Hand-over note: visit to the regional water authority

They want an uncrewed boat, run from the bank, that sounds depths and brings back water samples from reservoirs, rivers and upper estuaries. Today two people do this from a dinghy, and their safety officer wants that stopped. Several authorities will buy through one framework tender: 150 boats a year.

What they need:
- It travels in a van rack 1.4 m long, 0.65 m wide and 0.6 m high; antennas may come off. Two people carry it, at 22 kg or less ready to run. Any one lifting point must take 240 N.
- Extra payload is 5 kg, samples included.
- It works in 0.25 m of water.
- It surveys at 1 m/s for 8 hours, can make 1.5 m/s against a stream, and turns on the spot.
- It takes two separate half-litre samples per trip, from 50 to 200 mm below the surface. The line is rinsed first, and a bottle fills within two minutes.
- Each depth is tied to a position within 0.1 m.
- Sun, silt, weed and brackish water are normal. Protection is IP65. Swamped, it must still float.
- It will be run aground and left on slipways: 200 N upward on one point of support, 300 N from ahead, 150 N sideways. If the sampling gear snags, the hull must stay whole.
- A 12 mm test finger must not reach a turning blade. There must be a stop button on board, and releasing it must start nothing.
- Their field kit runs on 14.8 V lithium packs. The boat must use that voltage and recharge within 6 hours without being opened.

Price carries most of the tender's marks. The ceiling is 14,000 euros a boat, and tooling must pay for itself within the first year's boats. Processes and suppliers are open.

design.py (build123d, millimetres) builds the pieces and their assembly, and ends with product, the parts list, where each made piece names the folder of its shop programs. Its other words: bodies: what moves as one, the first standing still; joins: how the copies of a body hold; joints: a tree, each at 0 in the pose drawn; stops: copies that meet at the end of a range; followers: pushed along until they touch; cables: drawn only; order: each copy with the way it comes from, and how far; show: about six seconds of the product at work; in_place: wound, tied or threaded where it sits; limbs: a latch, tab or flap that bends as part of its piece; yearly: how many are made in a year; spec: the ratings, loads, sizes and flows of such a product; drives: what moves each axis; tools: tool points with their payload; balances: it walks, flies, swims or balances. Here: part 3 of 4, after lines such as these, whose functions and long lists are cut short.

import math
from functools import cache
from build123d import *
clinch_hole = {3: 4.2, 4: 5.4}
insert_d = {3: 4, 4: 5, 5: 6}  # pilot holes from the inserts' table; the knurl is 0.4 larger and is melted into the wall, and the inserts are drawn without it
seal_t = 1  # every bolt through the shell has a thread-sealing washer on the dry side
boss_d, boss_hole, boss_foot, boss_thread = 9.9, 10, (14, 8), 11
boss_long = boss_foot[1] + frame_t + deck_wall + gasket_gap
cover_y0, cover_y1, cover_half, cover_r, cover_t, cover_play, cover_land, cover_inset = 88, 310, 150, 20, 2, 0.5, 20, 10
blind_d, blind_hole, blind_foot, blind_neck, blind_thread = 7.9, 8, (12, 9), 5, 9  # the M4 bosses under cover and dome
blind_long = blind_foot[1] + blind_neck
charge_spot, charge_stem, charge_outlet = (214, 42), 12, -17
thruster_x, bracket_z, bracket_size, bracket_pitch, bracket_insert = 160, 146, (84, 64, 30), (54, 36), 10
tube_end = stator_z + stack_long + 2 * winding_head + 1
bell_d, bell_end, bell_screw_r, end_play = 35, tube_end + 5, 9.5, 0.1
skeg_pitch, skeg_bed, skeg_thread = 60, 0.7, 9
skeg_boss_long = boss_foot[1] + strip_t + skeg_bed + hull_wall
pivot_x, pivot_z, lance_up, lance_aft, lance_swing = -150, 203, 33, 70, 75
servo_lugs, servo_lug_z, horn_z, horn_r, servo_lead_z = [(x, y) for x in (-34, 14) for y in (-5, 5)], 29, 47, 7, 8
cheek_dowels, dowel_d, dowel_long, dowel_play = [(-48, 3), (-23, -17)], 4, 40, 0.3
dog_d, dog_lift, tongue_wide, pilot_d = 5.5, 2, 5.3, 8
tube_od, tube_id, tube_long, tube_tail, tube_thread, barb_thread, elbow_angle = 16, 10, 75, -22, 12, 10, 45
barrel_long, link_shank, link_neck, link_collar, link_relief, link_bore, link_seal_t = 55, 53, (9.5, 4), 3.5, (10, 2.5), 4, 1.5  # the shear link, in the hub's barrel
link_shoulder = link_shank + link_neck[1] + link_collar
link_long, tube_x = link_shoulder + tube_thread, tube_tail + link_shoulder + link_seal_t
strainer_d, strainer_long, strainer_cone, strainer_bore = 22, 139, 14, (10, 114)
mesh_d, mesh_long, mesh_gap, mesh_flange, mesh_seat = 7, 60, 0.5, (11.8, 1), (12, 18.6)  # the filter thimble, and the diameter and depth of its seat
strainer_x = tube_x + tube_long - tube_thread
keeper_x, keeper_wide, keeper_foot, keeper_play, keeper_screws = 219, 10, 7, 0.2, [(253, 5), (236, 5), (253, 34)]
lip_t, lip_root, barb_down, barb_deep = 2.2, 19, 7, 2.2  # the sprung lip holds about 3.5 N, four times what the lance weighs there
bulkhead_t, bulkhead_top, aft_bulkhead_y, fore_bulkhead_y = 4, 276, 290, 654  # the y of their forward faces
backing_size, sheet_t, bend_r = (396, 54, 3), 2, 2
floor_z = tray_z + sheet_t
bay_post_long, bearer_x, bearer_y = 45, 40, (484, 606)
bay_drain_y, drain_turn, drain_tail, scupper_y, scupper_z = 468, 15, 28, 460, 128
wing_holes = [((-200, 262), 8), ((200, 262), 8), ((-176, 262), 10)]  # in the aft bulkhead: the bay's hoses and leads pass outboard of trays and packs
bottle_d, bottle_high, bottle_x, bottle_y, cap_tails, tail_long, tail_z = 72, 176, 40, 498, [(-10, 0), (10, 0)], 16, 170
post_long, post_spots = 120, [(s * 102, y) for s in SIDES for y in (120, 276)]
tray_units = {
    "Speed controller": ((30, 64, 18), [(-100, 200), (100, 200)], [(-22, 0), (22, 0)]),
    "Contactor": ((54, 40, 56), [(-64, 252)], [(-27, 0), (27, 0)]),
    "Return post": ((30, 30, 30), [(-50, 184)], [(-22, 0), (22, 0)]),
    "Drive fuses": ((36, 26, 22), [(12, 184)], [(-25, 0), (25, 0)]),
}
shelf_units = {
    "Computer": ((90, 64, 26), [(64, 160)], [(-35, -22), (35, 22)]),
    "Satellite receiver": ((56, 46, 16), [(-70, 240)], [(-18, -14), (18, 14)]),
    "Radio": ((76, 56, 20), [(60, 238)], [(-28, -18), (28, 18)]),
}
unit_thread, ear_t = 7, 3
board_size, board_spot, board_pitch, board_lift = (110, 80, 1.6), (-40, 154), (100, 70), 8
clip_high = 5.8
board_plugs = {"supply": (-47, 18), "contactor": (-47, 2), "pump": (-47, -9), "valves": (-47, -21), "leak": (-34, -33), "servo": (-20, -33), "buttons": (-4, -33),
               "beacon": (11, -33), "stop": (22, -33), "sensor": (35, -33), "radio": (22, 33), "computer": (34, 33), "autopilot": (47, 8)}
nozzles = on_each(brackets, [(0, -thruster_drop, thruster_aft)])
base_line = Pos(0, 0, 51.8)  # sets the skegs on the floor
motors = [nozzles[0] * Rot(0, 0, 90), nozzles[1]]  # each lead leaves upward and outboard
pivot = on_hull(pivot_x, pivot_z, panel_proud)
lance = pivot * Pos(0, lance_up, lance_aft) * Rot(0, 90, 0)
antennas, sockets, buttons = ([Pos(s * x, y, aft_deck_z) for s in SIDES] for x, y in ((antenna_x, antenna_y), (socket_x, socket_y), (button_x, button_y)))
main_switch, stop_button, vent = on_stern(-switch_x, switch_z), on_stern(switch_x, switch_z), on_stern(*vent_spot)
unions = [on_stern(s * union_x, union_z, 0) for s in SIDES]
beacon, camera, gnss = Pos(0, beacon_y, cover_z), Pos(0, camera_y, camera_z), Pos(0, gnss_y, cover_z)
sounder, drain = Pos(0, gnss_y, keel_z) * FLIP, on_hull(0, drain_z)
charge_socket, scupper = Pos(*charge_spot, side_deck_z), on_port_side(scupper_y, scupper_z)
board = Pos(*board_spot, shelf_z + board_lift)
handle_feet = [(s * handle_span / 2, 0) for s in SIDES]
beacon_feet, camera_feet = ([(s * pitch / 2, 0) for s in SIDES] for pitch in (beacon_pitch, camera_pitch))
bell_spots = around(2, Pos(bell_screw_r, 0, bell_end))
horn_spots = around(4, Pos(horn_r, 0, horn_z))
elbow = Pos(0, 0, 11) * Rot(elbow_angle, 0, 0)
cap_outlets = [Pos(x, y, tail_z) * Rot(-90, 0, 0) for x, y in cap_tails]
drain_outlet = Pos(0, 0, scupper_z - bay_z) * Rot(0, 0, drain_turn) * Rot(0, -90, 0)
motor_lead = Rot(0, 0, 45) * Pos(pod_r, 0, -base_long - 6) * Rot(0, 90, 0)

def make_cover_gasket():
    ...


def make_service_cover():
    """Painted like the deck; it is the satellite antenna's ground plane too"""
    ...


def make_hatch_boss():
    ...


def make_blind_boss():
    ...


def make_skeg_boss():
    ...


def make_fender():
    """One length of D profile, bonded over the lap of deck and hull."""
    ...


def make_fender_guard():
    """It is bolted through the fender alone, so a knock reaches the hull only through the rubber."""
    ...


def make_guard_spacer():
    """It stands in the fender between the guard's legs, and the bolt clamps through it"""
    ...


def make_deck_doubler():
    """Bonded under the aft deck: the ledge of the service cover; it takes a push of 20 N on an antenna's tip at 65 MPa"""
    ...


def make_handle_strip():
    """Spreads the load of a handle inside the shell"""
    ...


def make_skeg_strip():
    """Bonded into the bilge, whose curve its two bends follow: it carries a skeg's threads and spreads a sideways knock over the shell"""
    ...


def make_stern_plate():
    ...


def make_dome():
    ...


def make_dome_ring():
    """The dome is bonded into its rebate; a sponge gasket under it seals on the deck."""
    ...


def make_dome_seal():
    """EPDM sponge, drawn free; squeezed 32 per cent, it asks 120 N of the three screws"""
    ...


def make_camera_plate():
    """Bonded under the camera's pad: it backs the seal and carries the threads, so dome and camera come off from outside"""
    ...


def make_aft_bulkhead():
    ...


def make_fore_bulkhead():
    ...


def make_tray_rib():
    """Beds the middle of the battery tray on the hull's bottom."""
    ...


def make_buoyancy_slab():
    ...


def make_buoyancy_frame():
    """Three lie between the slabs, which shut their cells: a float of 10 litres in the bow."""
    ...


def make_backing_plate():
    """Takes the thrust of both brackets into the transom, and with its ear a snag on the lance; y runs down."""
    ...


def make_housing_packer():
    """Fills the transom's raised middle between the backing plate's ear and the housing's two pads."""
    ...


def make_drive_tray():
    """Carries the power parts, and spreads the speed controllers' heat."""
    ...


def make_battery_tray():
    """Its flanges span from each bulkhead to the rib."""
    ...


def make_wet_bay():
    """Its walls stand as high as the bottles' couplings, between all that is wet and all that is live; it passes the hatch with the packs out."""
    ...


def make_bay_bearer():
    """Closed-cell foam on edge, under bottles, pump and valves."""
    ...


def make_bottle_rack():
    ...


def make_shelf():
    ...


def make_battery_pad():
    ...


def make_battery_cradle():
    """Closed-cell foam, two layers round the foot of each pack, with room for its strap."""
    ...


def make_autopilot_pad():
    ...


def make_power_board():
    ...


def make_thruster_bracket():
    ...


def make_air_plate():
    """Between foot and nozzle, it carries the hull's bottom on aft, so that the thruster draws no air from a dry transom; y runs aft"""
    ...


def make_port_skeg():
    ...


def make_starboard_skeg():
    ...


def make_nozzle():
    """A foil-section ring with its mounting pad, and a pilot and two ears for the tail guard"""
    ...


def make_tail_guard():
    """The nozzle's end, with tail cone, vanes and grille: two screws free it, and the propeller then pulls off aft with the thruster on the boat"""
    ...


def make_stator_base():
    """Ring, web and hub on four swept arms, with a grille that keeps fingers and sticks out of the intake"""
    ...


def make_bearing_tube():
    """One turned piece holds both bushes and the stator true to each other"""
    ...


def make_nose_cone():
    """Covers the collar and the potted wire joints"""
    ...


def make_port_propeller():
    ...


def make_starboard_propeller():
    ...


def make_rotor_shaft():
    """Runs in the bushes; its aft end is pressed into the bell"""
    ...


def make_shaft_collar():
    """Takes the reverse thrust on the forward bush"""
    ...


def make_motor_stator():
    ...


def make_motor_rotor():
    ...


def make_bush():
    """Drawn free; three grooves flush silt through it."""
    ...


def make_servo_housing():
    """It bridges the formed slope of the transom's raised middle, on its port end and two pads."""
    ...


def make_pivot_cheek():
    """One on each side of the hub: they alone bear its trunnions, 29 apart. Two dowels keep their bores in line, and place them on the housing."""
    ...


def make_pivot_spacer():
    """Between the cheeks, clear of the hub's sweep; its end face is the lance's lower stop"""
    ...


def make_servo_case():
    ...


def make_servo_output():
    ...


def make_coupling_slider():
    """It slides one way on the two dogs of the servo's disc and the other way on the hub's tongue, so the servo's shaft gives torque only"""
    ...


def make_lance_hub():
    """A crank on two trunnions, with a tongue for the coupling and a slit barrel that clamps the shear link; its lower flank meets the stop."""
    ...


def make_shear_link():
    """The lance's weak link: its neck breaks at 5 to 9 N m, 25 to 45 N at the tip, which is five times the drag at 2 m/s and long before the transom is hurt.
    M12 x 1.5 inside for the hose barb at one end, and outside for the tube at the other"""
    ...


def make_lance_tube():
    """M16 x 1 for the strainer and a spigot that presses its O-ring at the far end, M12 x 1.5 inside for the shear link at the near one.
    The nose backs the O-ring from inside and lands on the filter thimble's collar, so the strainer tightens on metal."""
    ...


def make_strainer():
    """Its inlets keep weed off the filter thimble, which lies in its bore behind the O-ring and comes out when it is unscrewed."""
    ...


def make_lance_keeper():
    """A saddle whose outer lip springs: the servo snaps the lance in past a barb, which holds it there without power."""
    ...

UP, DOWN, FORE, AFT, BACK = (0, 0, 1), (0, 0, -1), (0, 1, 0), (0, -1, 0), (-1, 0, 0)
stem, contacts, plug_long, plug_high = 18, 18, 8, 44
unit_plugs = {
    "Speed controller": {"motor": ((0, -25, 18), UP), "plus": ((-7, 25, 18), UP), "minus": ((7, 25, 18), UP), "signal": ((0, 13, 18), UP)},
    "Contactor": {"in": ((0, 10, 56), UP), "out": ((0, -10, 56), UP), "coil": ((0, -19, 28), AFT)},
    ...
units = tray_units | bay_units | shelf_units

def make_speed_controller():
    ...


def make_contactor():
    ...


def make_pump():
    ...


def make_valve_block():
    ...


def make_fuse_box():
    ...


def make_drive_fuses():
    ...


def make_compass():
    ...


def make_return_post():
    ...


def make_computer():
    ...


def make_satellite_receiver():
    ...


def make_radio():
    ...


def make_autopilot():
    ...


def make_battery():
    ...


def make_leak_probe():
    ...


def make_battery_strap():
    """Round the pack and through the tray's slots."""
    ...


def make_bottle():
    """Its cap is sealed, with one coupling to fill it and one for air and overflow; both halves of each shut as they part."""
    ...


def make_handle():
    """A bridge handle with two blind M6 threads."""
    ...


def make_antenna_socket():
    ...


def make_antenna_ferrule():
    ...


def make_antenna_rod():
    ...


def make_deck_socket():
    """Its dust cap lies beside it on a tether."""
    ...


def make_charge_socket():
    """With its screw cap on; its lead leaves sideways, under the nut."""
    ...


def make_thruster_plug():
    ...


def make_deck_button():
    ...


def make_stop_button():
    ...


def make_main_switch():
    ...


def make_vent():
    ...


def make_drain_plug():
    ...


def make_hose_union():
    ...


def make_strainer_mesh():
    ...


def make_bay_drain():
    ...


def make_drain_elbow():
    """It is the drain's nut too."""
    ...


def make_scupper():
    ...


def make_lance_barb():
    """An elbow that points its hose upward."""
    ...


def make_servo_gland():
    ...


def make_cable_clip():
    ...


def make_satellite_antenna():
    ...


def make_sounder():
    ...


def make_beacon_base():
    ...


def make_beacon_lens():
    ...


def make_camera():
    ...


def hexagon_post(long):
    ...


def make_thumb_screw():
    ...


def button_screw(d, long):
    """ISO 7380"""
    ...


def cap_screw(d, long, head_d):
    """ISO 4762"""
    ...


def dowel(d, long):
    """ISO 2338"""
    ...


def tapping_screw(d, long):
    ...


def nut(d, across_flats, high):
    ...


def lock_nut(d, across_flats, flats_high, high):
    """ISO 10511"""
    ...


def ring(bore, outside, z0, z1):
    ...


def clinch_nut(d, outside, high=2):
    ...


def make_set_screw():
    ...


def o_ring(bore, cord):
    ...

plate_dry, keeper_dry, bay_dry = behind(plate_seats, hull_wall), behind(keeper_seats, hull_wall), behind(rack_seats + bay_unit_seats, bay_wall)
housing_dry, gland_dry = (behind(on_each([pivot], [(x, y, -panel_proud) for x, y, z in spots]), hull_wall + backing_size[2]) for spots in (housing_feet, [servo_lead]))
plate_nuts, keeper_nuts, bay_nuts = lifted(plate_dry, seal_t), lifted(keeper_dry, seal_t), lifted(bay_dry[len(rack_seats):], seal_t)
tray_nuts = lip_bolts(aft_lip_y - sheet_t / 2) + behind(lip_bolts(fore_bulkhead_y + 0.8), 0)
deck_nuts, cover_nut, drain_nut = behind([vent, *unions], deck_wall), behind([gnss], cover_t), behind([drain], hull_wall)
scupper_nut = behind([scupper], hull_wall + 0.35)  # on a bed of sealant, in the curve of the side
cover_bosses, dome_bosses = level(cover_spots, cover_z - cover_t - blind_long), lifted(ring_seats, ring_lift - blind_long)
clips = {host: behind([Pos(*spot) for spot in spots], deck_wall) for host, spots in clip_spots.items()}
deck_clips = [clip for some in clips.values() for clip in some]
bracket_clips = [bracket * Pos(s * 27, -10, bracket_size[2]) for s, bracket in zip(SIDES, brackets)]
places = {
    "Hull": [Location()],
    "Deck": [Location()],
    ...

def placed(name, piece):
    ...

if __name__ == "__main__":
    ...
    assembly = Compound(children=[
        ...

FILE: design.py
        *placed("Hatch boss", make_hatch_boss()),  # Hatch boss
        *placed("Hatch screw", button_screw(5, 12)),  # Hatch screw
        *placed("Thumb screw", make_thumb_screw()),  # Thumb screw
        *placed("Deck doubler", make_deck_doubler()),  # Deck doubler
        *placed("Service cover", make_service_cover()),  # Service cover
        *placed("Cover gasket", make_cover_gasket()),  # Cover gasket
        *placed("Blind boss", make_blind_boss()),  # Blind boss
        *placed("Cover screw", button_screw(4, 8)),  # Cover screw
        *placed("Fender", make_fender()),  # Fender
        *placed("Guard spacer", make_guard_spacer()),  # Guard spacer
        *placed("Fender guard", make_fender_guard()),  # Fender guard
        *placed("Guard screw", button_screw(5, 55)),  # Guard screw
        *placed("Guard nut", lock_nut(5, 8, 4.7, 6.2)),  # Guard nut
        *placed("Port skeg", make_port_skeg()),  # Port skeg
        *placed("Starboard skeg", make_starboard_skeg()),  # Starboard skeg
        *placed("Skeg strip", make_skeg_strip()),  # Skeg strip
        *placed("Skeg boss", make_skeg_boss()),  # Skeg boss
        *placed("Skeg screw", button_screw(5, 12)),  # Skeg screw
        *placed("Handle", make_handle()),  # Handle
        *placed("Handle strip", make_handle_strip()),  # Handle strip
        *placed("Handle screw", button_screw(6, 16)),  # Handle screw
        *placed("Stern plate", make_stern_plate()),  # Stern plate
        *placed("Plate screw", button_screw(4, 12)),  # Plate screw
        *placed("Keeper screw", button_screw(4, 20)),  # Keeper screw
        *placed("Seal washer M4", ring(4.3, 9, 0, seal_t)),  # Seal washer M4
        *placed("Seal washer M5", ring(5.3, 10, 0, seal_t)),  # Seal washer M5
        *placed("Seal washer M6", ring(6.4, 12, 0, seal_t)),  # Seal washer M6
        *placed("Washer", ring(4.3, 9, 0, 0.8)),  # Washer
        *placed("Lock nut", lock_nut(4, 7, 3.2, 5)),  # Lock nut
        *placed("Antenna socket", make_antenna_socket()),  # Antenna socket
        *placed("Antenna nut", nut(15.88, 19, 4)),  # Antenna nut
        *placed("Antenna ferrule", make_antenna_ferrule()),  # Antenna ferrule
        *placed("Antenna rod", make_antenna_rod()),  # Antenna rod
        *placed("Deck socket", make_deck_socket()),  # Deck socket
        *placed("Thruster plug", make_thruster_plug()),  # Thruster plug
        *placed("Deck button", make_deck_button()),  # Deck button
        *placed("Charge socket", make_charge_socket()),  # Charge socket
        *placed("Main switch", make_main_switch()),  # Main switch
        *placed("Stop button", make_stop_button()),  # Stop button
        *placed("Vent", make_vent()),  # Vent
        *placed("Hose union", make_hose_union()),  # Hose union
        *placed("Drain plug", make_drain_plug()),  # Drain plug
        *placed("Scupper", make_scupper()),  # Scupper
        *placed("Satellite antenna", make_satellite_antenna()),  # Satellite antenna
        *placed("Sounder", make_sounder()),  # Sounder
        *placed("Nut M12", nut(12, 17, 5)),  # Nut M12
        *placed("Nut M16", nut(16, 20, 4)),  # Nut M16
        *placed("Nut M20", nut(20, 27, 6)),  # Nut M20
        *placed("Nut M22", nut(22, 26, 4)),  # Nut M22
        *placed("Beacon base", make_beacon_base()),  # Beacon base
        *placed("Beacon lens", make_beacon_lens()),  # Beacon lens
        *placed("Beacon screw", button_screw(4, 12)),  # Beacon screw
        *placed("Camera", make_camera()),  # Camera
        *placed("Camera plate", make_camera_plate()),  # Camera plate
        *placed("Camera nut", clinch_nut(3, 6.3, 1.5)),  # Camera nut
        *placed("Camera screw", button_screw(3, 10)),  # Camera screw
        *placed("Dome ring", make_dome_ring()),  # Dome ring
        *placed("Dome", make_dome()),  # Dome
        *placed("Dome seal", make_dome_seal()),  # Dome seal
        *placed("Dome screw", button_screw(4, 12)),  # Dome screw
        *placed("Compass", make_compass()),  # Compass
        *placed("Thruster bracket", make_thruster_bracket()),  # Thruster bracket
        *placed("Bracket insert", ring(5, insert_d[5], -bracket_insert, 0)),  # Bracket insert
        *placed("Bracket bolt", button_screw(5, 16)),  # Bracket bolt
        *placed("Air plate", make_air_plate()),  # Air plate
        *placed("Nozzle", make_nozzle()),  # Nozzle
        *placed("Tail guard", make_tail_guard()),  # Tail guard
        *placed("Tail insert", ring(3, insert_d[3], -6, 0)),  # Tail insert
        *placed("Tail screw", button_screw(3, 10)),  # Tail screw
        *placed("Nozzle insert", ring(3, insert_d[3], -6, 0)),  # Nozzle insert
        *placed("Nozzle screw", button_screw(3, 12)),  # Nozzle screw
        *placed("Arm screw", tapping_screw(2.9, 9.5)),  # Arm screw
        *placed("Stator base", make_stator_base()),  # Stator base
        *placed("Bearing tube", make_bearing_tube()),  # Bearing tube
        *placed("Bush", make_bush()),  # Bush
        *placed("Motor stator", make_motor_stator()),  # Motor stator
        *placed("Motor rotor", make_motor_rotor()),  # Motor rotor
        *placed("Rotor shaft", make_rotor_shaft()),  # Rotor shaft
        *placed("Shaft collar", make_shaft_collar()),  # Shaft collar
        *placed("Set screw", make_set_screw()),  # Set screw
        *placed("Port propeller", make_port_propeller()),  # Port propeller
        *placed("Starboard propeller", make_starboard_propeller()),  # Starboard propeller
        *placed("Propeller screw", button_screw(3, 6)),  # Propeller screw
        *placed("Nose cone", make_nose_cone()),  # Nose cone
        *placed("Nose screw", tapping_screw(2.9, 13)),  # Nose screw
        *placed("Servo housing", make_servo_housing()),  # Servo housing
        *placed("Housing insert", ring(4, insert_d[4], -8, 0)),  # Housing insert
        *placed("Housing screw", button_screw(4, 16)),  # Housing screw
        *placed("Housing packer", make_housing_packer()),  # Housing packer
        *placed("Packer screw", button_screw(4, 25)),  # Packer screw
        *placed("Servo gland", make_servo_gland()),  # Servo gland
        *placed("Nut M8", nut(8, 11, 3)),  # Nut M8
        *placed("Servo case", make_servo_case()),  # Servo case
        *placed("Servo output", make_servo_output()),  # Servo output
        *placed("Servo screw", tapping_screw(2.9, 9.5)),  # Servo screw
        *placed("Pivot cheek", make_pivot_cheek()),  # Pivot cheek
        *placed("Pivot spacer", make_pivot_spacer()),  # Pivot spacer
        *placed("Pivot insert", ring(4, insert_d[4], -8, 0)),  # Pivot insert
        *placed("Pivot screw", button_screw(4, 40)),  # Pivot screw
        *placed("Cheek dowel", dowel(dowel_d, dowel_long)),  # Cheek dowel
        *placed("Lance hub", make_lance_hub()),  # Lance hub

        *placed("Dog spacer", ring(3.2, dog_d, 0, dog_lift)),  # Dog spacer
        *placed("Dog screw", cap_screw(3, 6, dog_d)),  # Dog screw
        *placed("Coupling slider", make_coupling_slider()),  # Coupling slider
        *placed("Clamp insert", ring(3, insert_d[3], -4, 0)),  # Clamp insert
        *placed("Clamp screw", button_screw(3, 16)),  # Clamp screw
        *placed("Shear link", make_shear_link()),  # Shear link
        *placed("Link seal", ring(12.2, tube_od, 0, link_seal_t)),  # Link seal
        *placed("Lance tube", make_lance_tube()),  # Lance tube
        *placed("Strainer", make_strainer()),  # Strainer
        *placed("Strainer seal", o_ring(12, 1.5)),  # Strainer seal
        *placed("Strainer mesh", make_strainer_mesh()),  # Strainer mesh
        *placed("Lance barb", make_lance_barb()),  # Lance barb
        *placed("Lance keeper", make_lance_keeper()),  # Lance keeper
        *placed("Backing plate", make_backing_plate()),  # Backing plate
        *placed("Aft bulkhead", make_aft_bulkhead()),  # Aft bulkhead
        *placed("Fore bulkhead", make_fore_bulkhead()),  # Fore bulkhead
        *placed("Tray rib", make_tray_rib()),  # Tray rib
        *placed("Buoyancy slab", make_buoyancy_slab()),  # Buoyancy slab
        *placed("Buoyancy frame", make_buoyancy_frame()),  # Buoyancy frame
        *placed("Leak probe", make_leak_probe()),  # Leak probe
        *placed("Drive tray", make_drive_tray()),  # Drive tray
        *placed("Battery tray", make_battery_tray()),  # Battery tray
        *placed("Tray bolt", button_screw(4, 16)),  # Tray bolt
        *placed("Speed controller", make_speed_controller()),  # Speed controller
        *placed("Contactor", make_contactor()),  # Contactor
        *placed("Return post", make_return_post()),  # Return post
        *placed("Drive fuses", make_drive_fuses()),  # Drive fuses
        *placed("Pump", make_pump()),  # Pump
        *placed("Valve block", make_valve_block()),  # Valve block
        *placed("Computer", make_computer()),  # Computer
        *placed("Satellite receiver", make_satellite_receiver()),  # Satellite receiver
        *placed("Radio", make_radio()),  # Radio
        *placed("Tray nut", clinch_nut(4, 7.9)),  # Tray nut
        *placed("Tray screw", button_screw(4, 8)),  # Tray screw
        *placed("Post screw", button_screw(4, 8)),  # Post screw
        *placed("Shelf post", hexagon_post(post_long)),  # Shelf post
        *placed("Shelf", make_shelf()),  # Shelf
        *placed("Shelf screw", button_screw(4, 8)),  # Shelf screw
        *placed("Unit screw", button_screw(4, 8)),  # Unit screw
        *placed("Autopilot pad", make_autopilot_pad()),  # Autopilot pad
        *placed("Autopilot", make_autopilot()),  # Autopilot
        *placed("Board standoff", ring(3, clinch_hole[3], 0, board_lift + sheet_t)),  # Board standoff
        *placed("Power board", make_power_board()),  # Power board
        *placed("Board screw", button_screw(3, 6)),  # Board screw
        *placed("Battery pad", make_battery_pad()),  # Battery pad
        *placed("Battery cradle", make_battery_cradle()),  # Battery cradle
        *placed("Battery", make_battery()),  # Battery
        *placed("Battery strap", make_battery_strap()),  # Battery strap
        *placed("Bottle rack", make_bottle_rack()),  # Bottle rack
        *placed("Fuse box", make_fuse_box()),  # Fuse box
        *placed("Fuse nut", clinch_nut(4, 7.9)),  # Fuse nut
        *placed("Fuse screw", button_screw(4, 8)),  # Fuse screw
        *placed("Bay post", hexagon_post(bay_post_long)),  # Bay post
        *placed("Bay bearer", make_bay_bearer()),  # Bay bearer
        *placed("Wet bay", make_wet_bay()),  # Wet bay
        *placed("Bay drain", make_bay_drain()),  # Bay drain
        *placed("Drain elbow", make_drain_elbow()),  # Drain elbow
        *placed("Bay screw", button_screw(4, 12)),  # Bay screw
        *placed("Rack screw", button_screw(4, 12)),  # Rack screw
        *placed("Bottle", make_bottle()),  # Bottle
        *placed("Cable clip", make_cable_clip()),  # Cable clip
    ])


# ---------------------------------------------------------------- The product

LIME, LIME_PAINT, BLACK = "#b4e619 plastic", "#b4e619 paint", "black plastic"


def made(name, material, finish, **more):
    return {name: {"folder": name.lower().replace(" ", "_"), "material": material, "finish": finish, **more}}


def bought(name, what, material, finish, grams, *threads, **more):
    return {name: {"bought": what, "material": material, "finish": finish, "grams": grams, **({"threads": list(threads)} if threads else {}), **more}}


def standard(what, *names):
    return {name: {"bought": what, "material": "stainless steel 316", "finish": "stainless steel"} for name in names}


def thread(male, d, pitch, z0, z1, spot=(0, 0)):
    return {"male": male, "d": d, "pitch": pitch, "from": [*spot, z0], "to": [*spot, z1]}


def tapped(spots, d, pitch, z0, z1):
    return [thread(False, d, pitch, z0, z1, tuple(spot.position)[:2] if isinstance(spot, Location) else spot) for spot in spots]


def unit(name, what, material, finish, grams):
    return bought(name, what, material, finish, grams, *(tapped(units[name][2], 4, 0.7, 0, unit_thread) if name in shelf_units else ()))


def copies(name, which=None):
    return [f"{name}-{k + 1}" for k in (range(len(places[name])) if which is None else which)]


def among(name, seats):
    """Which copies of a piece stand on these seats."""
    return [k for k, place in enumerate(places[name]) if any((place.position - seat.position).length < 0.01 for seat in seats)]


def share(name, k):
    """The copies that belong to the port (0) or starboard (1) thruster."""
    count = len(places[name]) // 2
    return range(k * count, (k + 1) * count)


def point(place, *spot):
    return [round(v, 3) for v in (place * Pos(*spot)).position]


def heading(place, way=UP):
    return [round(v, 5) for v in (place * Pos(*way)).position - place.position]


def put(name, which=None, way=UP, travel=40):
    """Steps that bring copies in along their own axis; those that come from one side go together."""
    steps = {}
    for k in range(len(places[name])) if which is None else which:
        steps.setdefault(tuple(heading(places[name][k], way)), []).append(f"{name}-{k + 1}")
    return [{"put": names, "from": list(side), "travel": travel} for side, names in steps.items()]


def by_cover(name):
    """Steps that bring a tray's units down through the service opening, and aft to their place if they reach under the deck."""
    size, spots, holes = tray_units[name]
    ways = [max(cover_y0 + cover_land + 12 + size[1] / 2 - y, 0) for x, y in spots]
    return [{"put": [copy], "path": [[0, 0, 20], *[[0, way, 0]] * bool(way), [0, 0, 280]]} for copy, way in zip(copies(name), ways)]


def group(name, first, *steps):
    return [{"group": name, "steps": [{"put": first}, *[step for some in steps for step in some]]}]


def fit(name, way, travel):
    return [{"put": ["@" + name], "from": list(way), "travel": travel}]


def joined(kind, name, others, which=None):
    """Each copy of name with its share of others."""
    mine = copies(name, which)
    return [[copy, others[k * len(others) // len(mine)], kind] for k, copy in enumerate(mine)]


def thruster_steps(k):
    side, aft, one = ("port", "starboard")[k], heading(nozzles[k]), [k]
    return [
        *group(f"{side} rotor", copies("Motor rotor", one), put("Rotor shaft", one)),
        *group(f"{side} tube", copies("Bearing tube", one), put("Bush", share("Bush", k))),
        *group(f"{side} motor", copies("Stator base", one), fit(f"{side} tube", aft, 40), put("Motor stator", one), fit(f"{side} rotor", aft, 50), put("Shaft collar", one, DOWN), put("Set screw", one),
               put("Nose cone", one, DOWN), put("Nose screw", share("Nose screw", k))),
        *group(f"{side} thruster", copies("Nozzle", one), put("Nozzle insert", share("Nozzle insert", k)), put("Tail insert", share("Tail insert", k)), fit(f"{side} motor", heading(nozzles[k], DOWN), 60),
               put("Arm screw", share("Arm screw", k))),
        *group(f"{side} bracket", copies("Thruster bracket", one), put("Bracket insert", share("Bracket insert", k)), put("Cable clip", among("Cable clip", bracket_clips[k:k + 1]))),
        *fit(f"{side} bracket", aft, 60), *put("Seal washer M5", share("Seal washer M5", k)), *put("Bracket bolt", share("Bracket bolt", k)),
        {"put": copies("Air plate", one), "from": aft, "travel": 100}, *fit(f"{side} thruster", aft, 120), *put("Nozzle screw", share("Nozzle screw", k), travel=20),
        *put(f"{side.title()} propeller", travel=60), *put("Propeller screw", share("Propeller screw", k)), *put("Tail guard", one), *put("Tail screw", share("Tail screw", k)),
    ]


def plug(name, which, k=0):
    at, way = unit_plugs[name][which]
    return point(places[name][k] * Pos(*at) * Pos(Vector(way) * plug_long)), heading(places[name][k], way)


def end(place, z, way=UP):
    return point(place, 0, 0, z), heading(place, way)


def inside(place, deep=stem + contacts):
    return end(place, -deep, DOWN)


def on_board(which):
    return end(board * Pos(*board_plugs[which]), board_size[2])


def lead(d, start, finish, *via, colour="black rubber", first="frame"):
    """A cable or hose from one plug to another, with bends of three diameters or more; a clip or gland on its way gives a direction too."""
    marks = [start, *[mark if len(mark) == 2 else (mark, None) for mark in via], (finish[0], [-v for v in finish[1]])]
    points = [base_line.position + Vector(*p) for p, way in marks]
    ways = [way or [round(v, 3) for v in ((points[k] - points[k - 1]).normalized() + (points[k + 1] - points[k]).normalized()).normalized()] for k, (p, way) in enumerate(marks)]
    return {"d": d, "finish": colour, "through": [[first if k == 0 else "frame", [round(v, 2) for v in p], list(w)] for k, (p, w) in enumerate(zip(points, ways))]}


def through(clip):
    return end(clip, clip_high, AFT)


def on_cap(k, tail):
    return end(places["Bottle"][k] * cap_outlets[tail], tail_long)


def through_wing(k, dx=0.0):
    (x, z), d = wing_holes[k]
    return [x + dx, aft_bulkhead_y - bulkhead_t / 2, z], FORE


RED, HOSE = "red rubber", "white rubber"
rotating = ("Motor rotor", "Rotor shaft", "Shaft collar", "Set screw", "Propeller screw")
foam_stack = ["Buoyancy slab-1", *copies("Buoyancy frame"), "Buoyancy slab-2"]
behind_mesh = point(base_line * lance, 0, 0, strainer_x + mesh_seat[1] + mesh_long / 2)
MOTOR, SERVO = "frameless outer-rotor brushless motor 2814, 14.8 V 25 A 300 W, 330 rpm/V, epoxy-coated to run flooded", "waterproof geared servo 40 x 20, 14.8 V 1.5 A, 3.4 N m, IP68, with output disc"
ANTENNA, BEACON = "glass-fibre rod antenna 2.4 GHz 8 dBi, N plug", "flashing beacon with LED lamp, 14.8 V 3 W, IP67, with base gasket and two M4"

product = {
    "name": "Uncrewed survey and water-sampling boat",
    "yearly": 150,
    "pieces": {
        **made("Hull", "ASA", LIME), **made("Deck", "ASA", LIME), **made("Hatch lid", "ASA", LIME),
        **made("Hatch gasket", "foam", "black foam"), **made("Hatch frame", "aluminium 5052-H32", "aluminium"), **made("Deck doubler", "aluminium 5052-H32", "aluminium"),
        **made("Hatch boss", "stainless steel 316", "stainless steel", threads=[thread(False, 5, 0.8, boss_long, boss_long - boss_thread)]), **made("Guard spacer", "aluminium 6061-T6", "aluminium"),
        **made("Service cover", "aluminium 5052-H32", LIME_PAINT), **made("Cover gasket", "foam", "black foam"),
        **made("Blind boss", "stainless steel 316", "stainless steel", threads=[thread(False, 4, 0.7, blind_long, blind_long - blind_thread)]),
        **made("Port skeg", "aluminium 5052-H32", "black paint"), **made("Starboard skeg", "aluminium 5052-H32", "black paint"), **made("Skeg strip", "aluminium 5052-H32", "aluminium"),
        **made("Skeg boss", "stainless steel 316", "stainless steel", threads=[thread(False, 5, 0.8, skeg_boss_long, skeg_boss_long - skeg_thread)]),
        **made("Fender guard", "aluminium 5052-H32", "#c2ea4a paint"), **made("Handle strip", "aluminium 5052-H32", "aluminium"), **made("Stern plate", "aluminium 5052-H32", "black paint"),
        **made("Dome", "PC", "clear"), **made("Dome ring", "PA12", "white plastic"), **made("Dome seal", "foam", "black foam"), **made("Camera plate", "aluminium 5052-H32", "aluminium"),
        **made("Thruster bracket", "PA6-GF30", BLACK), **made("Air plate", "aluminium 5052-H32", "black paint"),
        **made("Nozzle", "PA12", BLACK), **made("Tail guard", "PA12", BLACK), **made("Stator base", "PA12", BLACK), **made("Nose cone", "PA12", BLACK),
        **made("Port propeller", "PA12", "dark grey plastic"), **made("Starboard propeller", "PA12", "dark grey plastic"),
        **made("Bearing tube", "stainless steel 316", "stainless steel"), **made("Rotor shaft", "stainless steel 316", "stainless steel"), **made("Shaft collar", "stainless steel 316", "stainless steel"),
        **made("Servo housing", "PA12", BLACK), **made("Lance hub", "PA12", BLACK), **made("Lance keeper", "PA12", BLACK),
        **made("Pivot cheek", "aluminium 5052-H32", "black anodised"), **made("Pivot spacer", "PA12", BLACK), **made("Coupling slider", "aluminium 5052-H32", "black anodised"),
        **made("Shear link", "acetal (POM)", BLACK, threads=[thread(True, 12, 1.5, link_long, link_shoulder + link_relief[1]), thread(False, 12, 1.5, 0, barb_thread + 2)]),
        **made("Lance tube", "aluminium 6061-T6", "aluminium", threads=[thread(True, tube_od, 1, tube_long, tube_long - tube_thread - 1), thread(False, 12, 1.5, 0, barb_thread + 2)]),
        **made("Strainer", "aluminium 6061-T6", "aluminium", threads=[thread(False, tube_od, 1, 0, tube_thread + 2)]),
        **made("Backing plate", "aluminium 5052-H32", "aluminium"), **made("Aft bulkhead", "ABS", "light grey plastic"), **made("Fore bulkhead", "ABS", "light grey plastic"),
        **made("Tray rib", "ABS", "light grey plastic"), **made("Housing packer", "ABS", "light grey plastic"), **made("Wet bay", "ABS", "light grey plastic"),
        **made("Buoyancy frame", "foam", "white foam"), **made("Bay bearer", "foam", "black foam"),
        **made("Buoyancy slab", "foam", "white foam"), **made("Battery pad", "foam", "black foam"), **made("Battery cradle", "foam", "black foam"), **made("Autopilot pad", "foam", "black foam"),
        **made("Drive tray", "aluminium 5052-H32", "aluminium"), **made("Battery tray", "aluminium 5052-H32", "aluminium"), **made("Bottle rack", "aluminium 5052-H32", "aluminium"),
        **made("Shelf", "aluminium 5052-H32", "aluminium"), **made("Power board", "FR4", "green"),
        **bought("Fender", "D fender profile 40 x 34, EPDM with sponge core, cut to length", "rubber EPDM", "#20262e rubber", 1250),
        **bought("Handle", "bridge handle, 132 mm centres, brass bushes M6", "PA6-GF30", BLACK, 62, *tapped(handle_feet, 6, 1, 0, 13)),
        **bought("Thumb screw", "knurled thumb screw M5 x 12, stainless with plastic head", "stainless steel 316", BLACK, 6, thread(True, 5, 0.8, 0, -12)),
        **bought("Antenna socket", "N bulkhead socket 50 ohm, 5/8-24, with seal", "brass C360", "nickel", 32, thread(True, 15.88, 1.058, 0, -stem), thread(True, 15.88, 1.058, 16, 4)),
        **bought("Antenna nut", "panel nut 5/8-24", "brass C360", "nickel", 5, thread(False, 15.88, 1.058, 0, 4)),
        **bought("Antenna ferrule", ANTENNA, "stainless steel 304", "#77725c paint", 85, thread(False, 15.88, 1.058, 5, 16)),
        **bought("Antenna rod", ANTENNA, "PA6-GF30", BLACK, 95),
        **bought("Deck socket", "panel socket, 3 poles 30 A, keyed, IP68, with seal and dust cap", "PA6-GF30", "#1c2630 plastic", 22, thread(True, 22, 1, 0, -stem), thread(True, 18, 1, 15, 4)),
        **bought("Thruster plug", "cable plug, 3 poles 30 A, keyed, IP68", "PA6-GF30", "#1c2630 plastic", 24, thread(False, 18, 1, 5, 15)),
        **bought("Deck button", "push button 16 mm, 24 V 2 A, IP67, with seal", "stainless steel 316", "stainless steel", 14, thread(True, 16, 1, 0, -stem)),
        **bought("Charge socket", "panel charging socket 16 mm, 2 poles 10 A, keyed, IP68, with seal and screw cap", "brass C360", "nickel", 24, thread(True, 16, 1, 0, -charge_stem)),
        **bought("Main switch", "rotary switch 22 mm, 32 V 10 A, IP67, with seal", "PA6-GF30", BLACK, 55, thread(True, 22, 1, 0, -stem)),
        **bought("Stop button", "latching stop button 22 mm, normally closed, 24 V 5 A, IP67, with seal", "stainless steel 316", "#79aec4 paint", 30, thread(True, 22, 1, 0, -stem)),
        **bought("Vent", "membrane vent M12 x 1.5, IP68, with seal", "PA6", "dark grey plastic", 3, thread(True, 12, 1.5, 0, -12)),
        **bought("Hose union", "bulkhead union M12 x 1.5 for 4 mm hose, with seal", "stainless steel 316", "stainless steel", 16, thread(True, 12, 1.5, 0, -12)),
        **bought("Drain plug", "drain plug M12 x 1.5 with seal", "PA6", BLACK, 4, thread(True, 12, 1.5, 0, -12)),
        **bought("Scupper", "skin fitting M12 x 1.5 with non-return valve, for 8 mm hose, with seal", "PA6", BLACK, 4, thread(True, 12, 1.5, 0, -12)),
        **bought("Bay drain", "flush drain M12 x 1.5, with seal", "PP", "white plastic", 1, thread(True, 12, 1.5, 0, -12)),
        **bought("Drain elbow", "female hose elbow M12 x 1.5 for 8 mm hose", "PP", "white plastic", 5, thread(False, 12, 1.5, 0, -12)),
        **bought("Satellite antenna", "helical multi-band satellite antenna on a short mast, stud M12 x 1.5, IP67, with seal", "PC", BLACK, 30, thread(True, 12, 1.5, 0, -12)),
        **bought("Sounder", "through-hull echo sounder 200 kHz, 14.8 V 2 W, serial output, stem M20 x 1.5, with seal", "PA6-GF30", BLACK, 320, thread(True, 20, 1.5, 0, -34)),
        **{k: v for d, pitch, high, grams in ((8, 1.25, 3, 0.3), (12, 1.5, 5, 1), (16, 1, 4, 1), (20, 1.5, 6, 3), (22, 1, 4, 2))
           for k, v in bought(f"Nut M{d}", f"panel nut M{d} x {pitch}", "PA6-GF30", BLACK, grams, thread(False, d, pitch, 0, high)).items()},
        **bought("Beacon lens", BEACON, "PC", "#8ccbec plastic", 60), **bought("Beacon base", BEACON, "PC", BLACK, 90, *tapped(beacon_feet, 4, 0.7, 0, 12)),
        **bought("Camera", "ball network camera 14.8 V 3 W", "ABS", "#14244a plastic", 110),
        **bought("Motor stator", MOTOR, "electrical steel M270-35A", "copper", 58), **bought("Motor rotor", MOTOR, "stainless steel 430", "blackened steel", 50, *tapped(bell_spots, 3, 0.5, bell_end, tube_end + 1 + end_play)),
        **bought("Bush", "flanged plain bearing 6 x 8 x 7, fibre-filled PPS, grooved, water-lubricated, bore 6 E10 once pressed into 8 H7", "PPS-GF40", "dark grey plastic", 0.3),
        **bought("Servo case", SERVO, "aluminium 6061-T6", "black paint", 70), **bought("Servo output", SERVO, "aluminium 6061-T6", "black paint", 8, *tapped(horn_spots, 3, 0.5, horn_z, horn_z - 4)),
        **bought("Lance barb", "adjustable 45 degree hose elbow M12 x 1.5 for 4 mm hose, with seal", "PP", "white plastic", 3, thread(True, 12, 1.5, 0, -barb_thread)),
        **bought("Strainer mesh", "filter thimble 7 x 60 with collar, stainless mesh 0.5 mm", "stainless steel 316", "stainless steel", 2),
        **bought("Link seal", "sealing ring 12 x 16 x 1.5, DIN 7603", "PA6", "white plastic", 0.1), **bought("Dog spacer", "spacer ring 3.2 x 5.5 x 2", "stainless steel 316", "stainless steel", 0.3),
        **unit("Speed controller", "sensorless brushless speed controller 14.8 V 40 A, reversing, current limit set to 25 A", "aluminium 6061-T6", "#a02020 paint", 60),
        **unit("Contactor", "sealed contactor 100 A, normally open, coil 14.8 V 3 W", "PA6-GF30", BLACK, 190),
        **bought("Fuse box", "sealed battery junction box with two keyed inlets, a 100 A Hall current sensor 5 V, a 60 A and a 10 A fuse, and a charging inlet with blocking diode and 15 A fuse",
                 "PA6-GF30", "dark grey plastic", 145),
        **unit("Drive fuses", "covered fuse block, 32 V, with two 30 A blade fuses", "PA6-GF30", "dark grey plastic", 35),
        **unit("Return post", "power distribution post M6 with cap, 100 A", "PA6-GF30", BLACK, 35),
        **unit("Pump", "peristaltic pump 14.8 V 12 W, 0.6 l/min, IP65", "PA6-GF30", "white plastic", 310),
        **unit("Valve block", "manifold with two 3-way solenoid valves 14.8 V 3 W, IP65, and two non-return valves into its waste port", "PP", "light grey plastic", 150),
        **unit("Computer", "single-board computer in a case, 14.8 V 8 W, with powered ports", "aluminium 6061-T6", "dark grey paint", 170),
        **unit("Satellite receiver", "RTK satellite receiver 5 V 1 W", "aluminium 6061-T6", "#2050a0 paint", 55),
        **unit("Radio", "data and video radio 2.4 GHz, 14.8 V 6 W", "aluminium 6061-T6", "aluminium", 120),
        **bought("Autopilot", "autopilot with inertial sensors and battery monitor inputs, 5 V 2 W", "ABS", "#e07818 plastic", 60),
        **bought("Compass", "three-axis compass module 5 V 0.2 W, CAN bus, self-adhesive", "ABS", BLACK, 12),
        **bought("Leak probe", "bilge water probe 5 V", "ABS", BLACK, 10),
        **bought("Battery", "lithium-ion battery pack 14.8 V 18 Ah 266 Wh, 60 A, with protection board and thermistor", "PVC", "#1868c8 plastic", 1200),
        **bought("Servo gland", "cable gland M8 x 1.25 for 3 mm cable, IP68, with seal", "PA6", BLACK, 2, thread(True, 8, 1.25, 0, -9)),
        **bought("Cable clip", "self-adhesive cable clip for 3 to 7 mm", "PA6", BLACK, 0.6),
        **{k: v for d in (4, 5, 6) for k, v in bought(f"Seal washer M{d}", f"thread-sealing washer M{d}, stainless with bonded rubber lip", "stainless steel 316", "stainless steel", d / 10).items()},
        **bought("Battery strap", "hook-and-loop strap 25 mm", "fabric", "black fabric", 12),
        **bought("Bottle", "sample bottle 500 ml with sealed filling cap and two self-sealing elbow couplings for 4 mm hose", "HDPE", "white plastic", 65),
        **{k: v for name, long, grams in (("Shelf post", post_long, 17), ("Bay post", bay_post_long, 6))
           for k, v in bought(name, f"hexagon spacer M4 x {long}, tapped both ends", "aluminium 6061-T6", "aluminium", grams, thread(False, 4, 0.7, 0, 10), thread(False, 4, 0.7, long, long - 10)).items()},
        "Strainer seal": {"bought": "ORING 12x1.5", "material": "rubber EPDM"},
        "Bracket insert": {"bought": "INSERT M5x10"}, "Housing insert": {"bought": "INSERT M4x8"}, "Nozzle insert": {"bought": "INSERT M3x6"}, "Clamp insert": {"bought": "INSERT M3x4"},
        "Pivot insert": {"bought": "INSERT M4x8"}, "Tail insert": {"bought": "INSERT M3x6"},
        "Cover screw": {"bought": "ISO7380 M4x8", "material": "stainless steel 316", "finish": LIME_PAINT},
        **standard("CLINCH M4", "Tray nut", "Fuse nut"), **standard("CLINCH M3", "Camera nut"), **standard("STANDOFF M3x10", "Board standoff"),
        **standard("ISO7089 M4", "Washer"), **standard("ISO10511 M4", "Lock nut"), **standard("ISO10511 M5", "Guard nut"), **standard("ISO4026 M3x5", "Set screw"),
        **standard("ISO2338 4x40", "Cheek dowel"), **standard("ISO4762 M3x6", "Dog screw"),
        **standard("ISO7380 M3x10", "Tail screw", "Camera screw"),
        **standard("ISO7380 M3x12", "Nozzle screw"),
        **standard("ISO7380 M3x16", "Clamp screw"),
        **standard("ISO7380 M3x6", "Propeller screw", "Board screw"),
        **standard("ISO7380 M4x12", "Plate screw", "Beacon screw", "Dome screw", "Rack screw", "Bay screw"),
        **standard("ISO7380 M4x16", "Tray bolt", "Housing screw"), **standard("ISO7380 M4x20", "Keeper screw"),
        **standard("ISO7380 M4x25", "Packer screw"),
        **standard("ISO7380 M4x40", "Pivot screw"),
        **standard("ISO7380 M4x8", "Tray screw", "Post screw", "Fuse screw", "Shelf screw", "Unit screw"),
        **standard("ISO7380 M5x12", "Hatch screw", "Skeg screw"),
        **standard("ISO7380 M5x16", "Bracket bolt"),
        **standard("ISO7380 M5x55", "Guard screw"),
        **standard("ISO7380 M6x16", "Handle screw"),
        **standard("TAPPING 2.9x13", "Nose screw"),
        **standard("TAPPING 2.9x9.5", "Arm screw", "Servo screw"),
    },
    "bodies": {
        "frame": ["Hull-1"],
        **{f"{side} propeller": [f"{side.title()} propeller-1", *[copy for name in rotating for copy in copies(name, share(name, k))]] for k, side in enumerate(("port", "starboard"))},
        "lance": [copy for name in ("Servo output", "Dog spacer", "Dog screw", "Coupling slider", "Lance hub", "Clamp insert", "Clamp screw", "Shear link", "Link seal", "Lance tube",
                                    "Strainer", "Strainer seal", "Strainer mesh", "Lance barb") for copy in copies(name)],
    },
    "joins": [
        # Methacrylate between plastics, which fills the lap's taper; elastic polyurethane under metal plates; contact adhesive or tape on foam, rubber and clips; epoxy in the motors
        *[[f"{name}-1", "Hull-1", "glue"] for name in ("Deck", "Backing plate", "Housing packer", "Aft bulkhead", "Fore bulkhead", "Tray rib", "Leak probe")], *joined("glue", "Skeg strip", ["Hull-1"]),
        ["Backing plate-1", "Housing packer-1", "glue"], ["Battery tray-1", "Tray rib-1", "glue"], *joined("glue", "Skeg boss", copies("Skeg strip")),
        *[join for name in ("Hatch frame", "Hatch gasket", "Deck doubler", "Handle strip", "Fender", "Camera plate", "Dome seal", "Compass") for join in joined("glue", name, ["Deck-1"])],
        *joined("glue", "Blind boss", ["Deck doubler-1"], among("Blind boss", cover_bosses)), *joined("glue", "Blind boss", ["Camera plate-1"], among("Blind boss", dome_bosses)), ["Cover gasket-1", "Deck doubler-1", "glue"],
        *joined("glue", "Hatch boss", ["Hatch frame-1"]), *joined("glue", "Nut M12", ["Hull-1"], among("Nut M12", drain_nut)), ["Drive tray-1", "Backing plate-1", "glue"],
        *[join for host, seats in clips.items() for join in joined("glue", "Cable clip", copies(host), among("Cable clip", seats))], *joined("glue", "Cable clip", copies("Thruster bracket"), among("Cable clip", bracket_clips)),
        *joined("glue", "Buoyancy slab", ["Fore bulkhead-1"]), *[[*pair, "glue"] for pair in zip(foam_stack, foam_stack[1:])],
        *joined("glue", "Battery cradle", ["Battery tray-1"], (0, 1)), *joined("glue", "Battery cradle", copies("Battery cradle", (0, 1)), (2, 3)), *joined("glue", "Bay bearer", ["Battery tray-1"]),
        *joined("glue", "Battery pad", ["Battery tray-1"]), ["Autopilot pad-1", "Shelf-1", "glue"], ["Autopilot-1", "Autopilot pad-1", "glue"],
        *joined("glue", "Bearing tube", copies("Stator base")), *joined("glue", "Motor stator", copies("Bearing tube")), ["Dome-1", "Dome ring-1", "glue"],
        *joined("glue", "Antenna rod", copies("Antenna ferrule")), ["Beacon lens-1", "Beacon base-1", "glue"],
        *joined("press", "Bush", copies("Bearing tube")), *joined("press", "Rotor shaft", copies("Motor rotor")), *joined("press", "Guard spacer", ["Fender-1"]), *joined("press", "Cheek dowel", ["Pivot cheek-1"]),
        # Nuts and standoffs are clinched into the sheet, and knurled inserts are melted into the nylon
        *[join for name, host in (("Tray nut", "Drive tray"), ("Fuse nut", "Battery tray"), ("Board standoff", "Shelf"), ("Bracket insert", "Thruster bracket"), ("Nozzle insert", "Nozzle"),
                                  ("Camera nut", "Camera plate"), ("Tail insert", "Nozzle"), ("Pivot insert", "Servo housing"), ("Housing insert", "Servo housing"), ("Clamp insert", "Lance hub")) for join in joined("press", name, copies(host))],
        ["Shear link-1", "Lance hub-1", "clamp"],
        # Each strap is drawn tight through a buckle and closes by hook and loop
        *joined("tie", "Battery strap", copies("Battery")), *joined("rests", "Bottle", ["Wet bay-1"]),
        # Machine screws without a lock nut carry a nylon patch (DIN 267-28), the propellers' and the set screws among them, but those of hatch, service cover and dome go in with anti-seize paste
        # The skegs are bedded on sealing tape, not glued, so that they come off from outside
    ],
    "joints": [
        *[{"name": f"{side} propeller", "type": "hinge", "on": "frame", "moves": f"{side} propeller", "at": point(base_line * nozzles[k], 0, 0, 0), "axis": heading(nozzles[k], DOWN)} for k, side in enumerate(("port", "starboard"))],
        {"name": "lance", "type": "hinge", "on": "frame", "moves": "lance", "at": point(base_line * pivot, 0, 0, horn_z), "axis": heading(pivot, DOWN), "range": [0, lance_swing]},
    ],
    "stops": [{"joint": "lance", "at": lance_swing, "between": ["Lance hub-1", "Pivot spacer-1"]}],
    "limbs": [{"name": "keeper lip", "of": "Lance keeper-1", "box": [[keeper_x - 1, -8, lance_aft + 7], [keeper_x + keeper_wide + 1, lance_up + lip_root - 9, lance_aft + 20]],
               "at": point(base_line * pivot, keeper_x, lance_up + lip_root, lance_aft + strainer_d / 2 + keeper_play + lip_t / 2), "axis": heading(pivot, BACK), "range": [0, 6]}],
    "followers": [{"joint": "keeper lip", "between": ["keeper lip", "Strainer-1"], "toward": -1}],
    "drives": [
        # direct drive: 0.029 N m/A gives 0.5 N m at 17 A and 0.72 at 25 A; at 3,500 rpm a propeller asks about 0.4 N m and gives 40 to 50 N
        *[{"joint": f"{side} propeller", "by": [f"Motor stator-{k + 1}", f"Motor rotor-{k + 1}"], "rated": 0.5, "peak": 0.72, "speed": 21000, "brake": False} for k, side in enumerate(("port", "starboard"))],
        {"joint": "lance", "by": ["Servo case-1", "Servo output-1"], "rated": 1.2, "peak": 3.4, "speed": 90, "brake": False},
    ],
    "tools": [{"on": "Strainer-1", "at": point(base_line * lance, 0, 0, strainer_x + strainer_long), "payload_kg": 0.2}, {"on": "Battery tray-1", "at": point(base_line, 0, bottle_y, floor_z), "payload_kg": 5}],
    "balances": True,  # it floats; ashore it lies on its skegs and the keel's forefoot
    # Battery rail, 14.8 V 60 A: two packs - fuse box - contactor's inlet, and back from the return post, in 10 mm2, plus and minus tied side by side.
    # The fuse box's Hall sensor gives the current, and a divider on the board the voltage, to controller and autopilot, which counts the charge and turns home on a low battery.
    # Drive rail, 14.8 V 2 x 25 A at peak: contactor - a 30 A fuse each - speed controllers (40 A, 4 mm2) - deck sockets - thruster leads (3 x 2.5 mm2, potted into the nose cones) - stators.
    # No brakes or encoders; throttle comes from the autopilot.
    # Service rail, 14.8 V 5.3 A at most: 10 A fuse - main switch - power board, where each branch has its own fuse, so that no side function can take the link down:
    # 2 A for the 5 V converter; 1 A for the radio; 2 A for the computer, and through it camera and sounder; 2 A for the lance servo; 2 A for the pump; 1 A for the valves; 0.5 A for the beacon; 0.5 A for the stop loop.
    # The radio has a serial lead of its own to the autopilot, so control, return-home and beacon outlive a short in the computer or its payload.
    # Charging, 16.8 V 10 A, four hours with the hatch shut: deck socket - 15 A fuse and blocking diode in the fuse box, which keep its pins dead - both packs, through their protection boards.
    # Logic rail, 5 V 3 A, from the board's converter: its controller, the current sensor, the autopilot and, through that, satellite receiver and compass. Leak probe and sample button are inputs of the board.
    # Stop loop: the stop button feeds a self-holding relay and the contactor's coil. Pressed, it cuts both thrusters, the lance servo, the pump and the valves, and leaves radio and beacon alive.
    # Released, it starts nothing: the port deck button must arm the relay again, and the controller, which reads both, closes the contactor only at neutral throttle.
    "cables": [
        # thruster leads, outside and inside
        lead(7, end(sockets[0], plug_high), end(motors[0] * motor_lead, -4.5), (-171, 62, 436), (-211, 55, 421), (-202, 33, 360),
             (-198, -6, 328), (-195, -14, 285), (-206, -14, 240), (-211, -18, 185), through(bracket_clips[0]), (-192, -11, 90), (-194, -2, 60)),
        lead(7, end(sockets[1], plug_high), end(motors[1] * motor_lead, -4.5), (171, 64, 436), (213, 56, 422), (224, 33, 361),
             (239, -4, 323), (243, -16, 272), (219, -20, 227), (188, -22, 188), through(bracket_clips[1]), (192, -10, 90), (194, -1, 58)),
        lead(7, inside(sockets[0], stem), plug("Speed controller", "motor", 0), (-142, 98, 259), (-115, 155, 178)),
        lead(7, inside(sockets[1], stem), plug("Speed controller", "motor", 1), (142, 100, 260), (115, 160, 180)),
        # battery and drive rails
        lead(7, plug("Battery", "lead", 0), plug("Fuse box", "port"), (-54, 416, 296), (-96, 409, 254), (-98, 408, 218), colour=RED),
        lead(7, plug("Battery", "lead", 1), plug("Fuse box", "starboard"), (72, 398, 294), (32, 354, 282), (-48, 348, 244), (-76, 392, 198), colour=RED),
        lead(6, plug("Fuse box", "plus"), plug("Contactor", "in"), (-98, 328, 128), (-86, 313, 185), (-71, 280, 200), colour=RED),
        lead(6, plug("Fuse box", "minus"), plug("Return post", "stud"), (-72, 328, 128), (-46, 300, 172), (-35, 255, 184), (-47, 199, 178)),
        lead(5, plug("Fuse box", "charge"), end(charge_socket * Pos(-7, 0, charge_outlet), 0, BACK), (-74, 356, 180), (-10, 326, 192), (60, 296, 192), (132, 230, 200), (172, 130, 255), (180, 62, 304), colour=RED),
        lead(6, plug("Contactor", "out"), plug("Drive fuses", "in"), (-53, 230, 192), (-14, 206, 186), (8, 193, 158), colour=RED),
        lead(4, plug("Drive fuses", "port"), plug("Speed controller", "plus", 0), (-20, 186, 160), (-80, 212, 165), colour=RED),
        lead(4, plug("Drive fuses", "starboard"), plug("Speed controller", "plus", 1), (40, 190, 158), (75, 214, 156), colour=RED),
        lead(4, plug("Return post", "stud"), plug("Speed controller", "minus", 0), (-60, 194, 160), (-84, 216, 156)),
        lead(4, plug("Return post", "stud"), plug("Speed controller", "minus", 1), (-30, 184, 168), (40, 190, 166), (93, 215, 160)),
        # service rail and switched outputs
        lead(4, plug("Fuse box", "service"), inside(main_switch), (-98, 338, 144), (-84, 326, 202), (-44, 304, 212), (-24, 262, 211), (-30, 164, 211), (-58, 99, 215), (-101, 69, 296), colour=RED),
        lead(4, inside(main_switch), on_board("supply"), (-106, 106, 307), (-92, 152, 273), colour=RED),
        lead(4, plug("Return post", "stud"), on_board("supply"), (-66, 184, 185), (-108, 184, 207), (-130, 180, 233), (-108, 175, 255)),
        lead(3, on_board("contactor"), plug("Contactor", "coil"), (-105, 158, 250), (-121, 165, 225), (-75, 200, 150)),
        lead(3, on_board("pump"), plug("Pump", "motor"), (-104, 150, 258), (-160, 210, 262), through_wing(2, -2), (-168, 420, 285), (-144, 520, 326), (-116, 556, 340), (-92, 570, 300)),
        lead(3, on_board("valves"), plug("Valve block", "coils"), (-104, 136, 266), (-152, 200, 268), through_wing(2, 2), (-162, 420, 291), (-140, 510, 330), (-100, 556, 344), (0, 592, 330), (31, 587, 280)),
        lead(3, on_board("leak"), end(places["Leak probe"][0], 10), (-69, 88, 252), (-67, 94, 207), (-2, 190, 191), (0, 218, 110)),
        lead(3, on_board("servo"), end(pivot * Pos(-33, 0, servo_lead_z), 0, BACK), (-74, 108, 255), (-160, 86, 222), *[end(gland_dry[0], z, DOWN) for z in (18, -9)], end(pivot * Pos(-41.5, -0.5, 4.5) * Rot(0, 45, 0), 0)),
        lead(3, on_board("buttons"), inside(buttons[0]), (-43, 105, 263), (-35, 80, 302)),
        lead(3, on_board("buttons"), inside(buttons[1]), (-36, 108, 258), (21, 78, 306)),
        lead(3, on_board("stop"), inside(stop_button), (-2, 112, 257), (92, 81, 305)),
        lead(3, on_board("radio"), plug("Radio", "power"), (-3, 197, 265), (20, 212, 268)),
        lead(3, on_board("computer"), plug("Computer", "power"), (5, 177, 268), (19, 166, 272)),
        # to the service cover, each with a loop that lets it be laid aside
        lead(3, on_board("beacon"), end(beacon, 0, DOWN), (-10, 122, 290), (70, 135, 310), (95, 190, 320), (55, 232, 322), (8, 205, 322)),
        lead(3, plug("Satellite receiver", "antenna"), inside(gnss, 12), (-90, 235, 290), (-100, 175, 310), (-60, 140, 322), (-30, 190, 324), (-8, 240, 322)),
        # signals
        lead(3, plug("Fuse box", "sensor"), on_board("sensor"), (-74, 338, 146), (-40, 322, 232), (10, 286, 284), (12, 190, 290), (0, 132, 268)),
        lead(3, on_board("autopilot"), plug("Autopilot", "board"), (-2, 176, 258), (-16, 199, 265)),
        lead(3, plug("Autopilot", "computer"), plug("Computer", "autopilot"), (8, 204, 274), (25, 191, 273)),
        lead(3, plug("Autopilot", "receiver"), plug("Satellite receiver", "autopilot"), (-38, 241, 266)),
        lead(3, plug("Autopilot", "radio"), plug("Radio", "autopilot"), (17, 241, 269)),
        lead(3, plug("Autopilot", "port"), plug("Speed controller", "signal", 0), (-41, 268, 272), (-112, 240, 255), (-116, 220, 188)),
        lead(3, plug("Autopilot", "starboard"), plug("Speed controller", "signal", 1), (25, 271, 272), (112, 241, 255), (116, 220, 188)),
        lead(3, plug("Autopilot", "compass"), plug("Compass", "lead"), (-50, 245, 300), (-145, 235, 335), through(deck_clips[0]), (-156, 345, 348), (-144, 560, 354),
             through(deck_clips[2]), (-126, 658, 329), (-20, 715, 340)),
        lead(4, plug("Computer", "radio"), plug("Radio", "data"), (81, 203, 317)),
        lead(4, plug("Radio", "port"), inside(antennas[0], stem), (31, 225, 290), (-72, 83, 312)),
        lead(4, plug("Radio", "starboard"), inside(antennas[1], stem), (100, 223, 288), (100, 80, 301)),
        lead(4, plug("Computer", "sounder"), inside(sounder, 34), (82, 173, 296), (128, 180, 250), (95, 220, 205), (14, 250, 159)),
        lead(4, plug("Computer", "camera"), end(camera, 0, DOWN), (93, 195, 308), (148, 230, 340), through(deck_clips[1]), (156, 345, 348), (144, 560, 354),
             through(deck_clips[3]), (125, 658, 329), (34, 821, 329), (4, 884, 344), through(deck_clips[4]), (0, 942, 342), (0, 959, 345)),
        # sample line: lance - port union - pump - valves - a bottle, or overboard by the starboard union; air and overflow leave each bottle by a second hose and go overboard too
        lead(6, end(places["Lance barb"][0] * elbow, 18), end(unions[0], 14), (-225, -91, 278), (-225, -90, 301), (-213, -68, 319), first="lance"),
        lead(6, inside(unions[0], 22), plug("Pump", "in"), (-204, 140, 275), through_wing(0), (-190, 440, 280), (-156, 545, 322), (-112, 578, 340), (-50, 586, 312), (-29, 585, 255), colour=HOSE),
        lead(6, plug("Pump", "out"), plug("Valve block", "in"), (-9, 574, 240), (19, 592, 224), colour=HOSE),
        lead(6, plug("Valve block", "waste"), inside(unions[1], 22), (76, 587, 290), (112, 576, 339), (156, 540, 322), (190, 440, 280), (through_wing(1)[0], AFT), (204, 140, 275), colour=HOSE),
        lead(6, plug("Valve block", "port"), on_cap(0, 0), (10, 562, 232), (-36, 556, 290), colour=HOSE),
        lead(6, on_cap(0, 1), plug("Valve block", "port overflow"), (-14, 554, 298), (28, 562, 240), colour=HOSE),
        lead(6, plug("Valve block", "starboard"), on_cap(1, 0), (48, 561, 245), (35, 552, 301), colour=HOSE),
        lead(6, on_cap(1, 1), plug("Valve block", "starboard overflow"), (55, 552, 301), (67, 561, 245), colour=HOSE),
        # the wet bay's drain
        lead(11, end(places["Drain elbow"][0] * drain_outlet, drain_tail), inside(scupper, 26), (-100, 460, 130), (-165, 459, 144), colour=HOSE),
    ],

    "order": [
        # the open hull; bulkheads and trays are bolted together on the bench, and bonded in as one, with the drive tray against the backing plate
        {"put": ["Hull-1"]}, *put("Housing packer", way=DOWN), *put("Backing plate"), *put("Sounder"), *put("Nut M20"), *put("Drain plug"), *put("Scupper"), *put("Nut M12", among("Nut M12", drain_nut + scupper_nut)),
        *put("Leak probe"), *put("Tray rib", way=FORE, travel=280), *put("Skeg strip"), *put("Skeg boss", way=DOWN), *put("Port skeg"), *put("Starboard skeg"), *put("Skeg screw"),
        *put("Stern plate"), *put("Plate screw"), *put("Seal washer M4", among("Seal washer M4", plate_dry)), *put("Lock nut", among("Lock nut", plate_nuts)),
        *group("drive tray", ["Drive tray-1"], put("Tray nut"), put("Shelf post"), put("Post screw", range(4))),
        *group("battery tray", ["Battery tray-1"], put("Fuse nut"), put("Bay post"), put("Post screw", range(4, 8))),
        *group("chassis", ["Aft bulkhead-1"], fit("drive tray", AFT, 40), fit("battery tray", FORE, 40), put("Fore bulkhead", way=DOWN), put("Tray bolt", travel=20), put("Washer"),
               put("Lock nut", among("Lock nut", tray_nuts), travel=12)),
        *fit("chassis", UP, 280), *put("Battery pad"), *put("Battery cradle", (0, 1)), *put("Battery cradle", (2, 3)), *put("Bay bearer", way=FORE),
        *[{"put": [layer], "from": list(UP), "travel": 130} for layer in foam_stack],
        # thrusters and lance
        *thruster_steps(0), *thruster_steps(1),
        *put("Servo gland"), *put("Nut M8"),
        *group("servo housing", ["Servo housing-1"], put("Housing insert"), put("Pivot insert")), *fit("servo housing", heading(pivot), 40),
        *put("Seal washer M4", among("Seal washer M4", housing_dry)), *put("Housing screw"), *put("Packer screw"),
        {"put": ["Servo case-1", "Servo output-1"], "from": heading(pivot), "travel": 60}, *put("Servo screw"), *put("Dog spacer"), *put("Dog screw"), *put("Coupling slider"),
        *group("inner cheek", ["Pivot cheek-1"], put("Cheek dowel")), *fit("inner cheek", heading(pivot), 40),
        *group("lance hub", ["Lance hub-1"], put("Clamp insert")), *fit("lance hub", heading(pivot), 40), *put("Pivot spacer"), *put("Pivot cheek", [1]), *put("Pivot screw", travel=50),
        *group("strainer", ["Strainer-1"], put("Strainer mesh", way=DOWN, travel=90), put("Strainer seal", way=DOWN)),
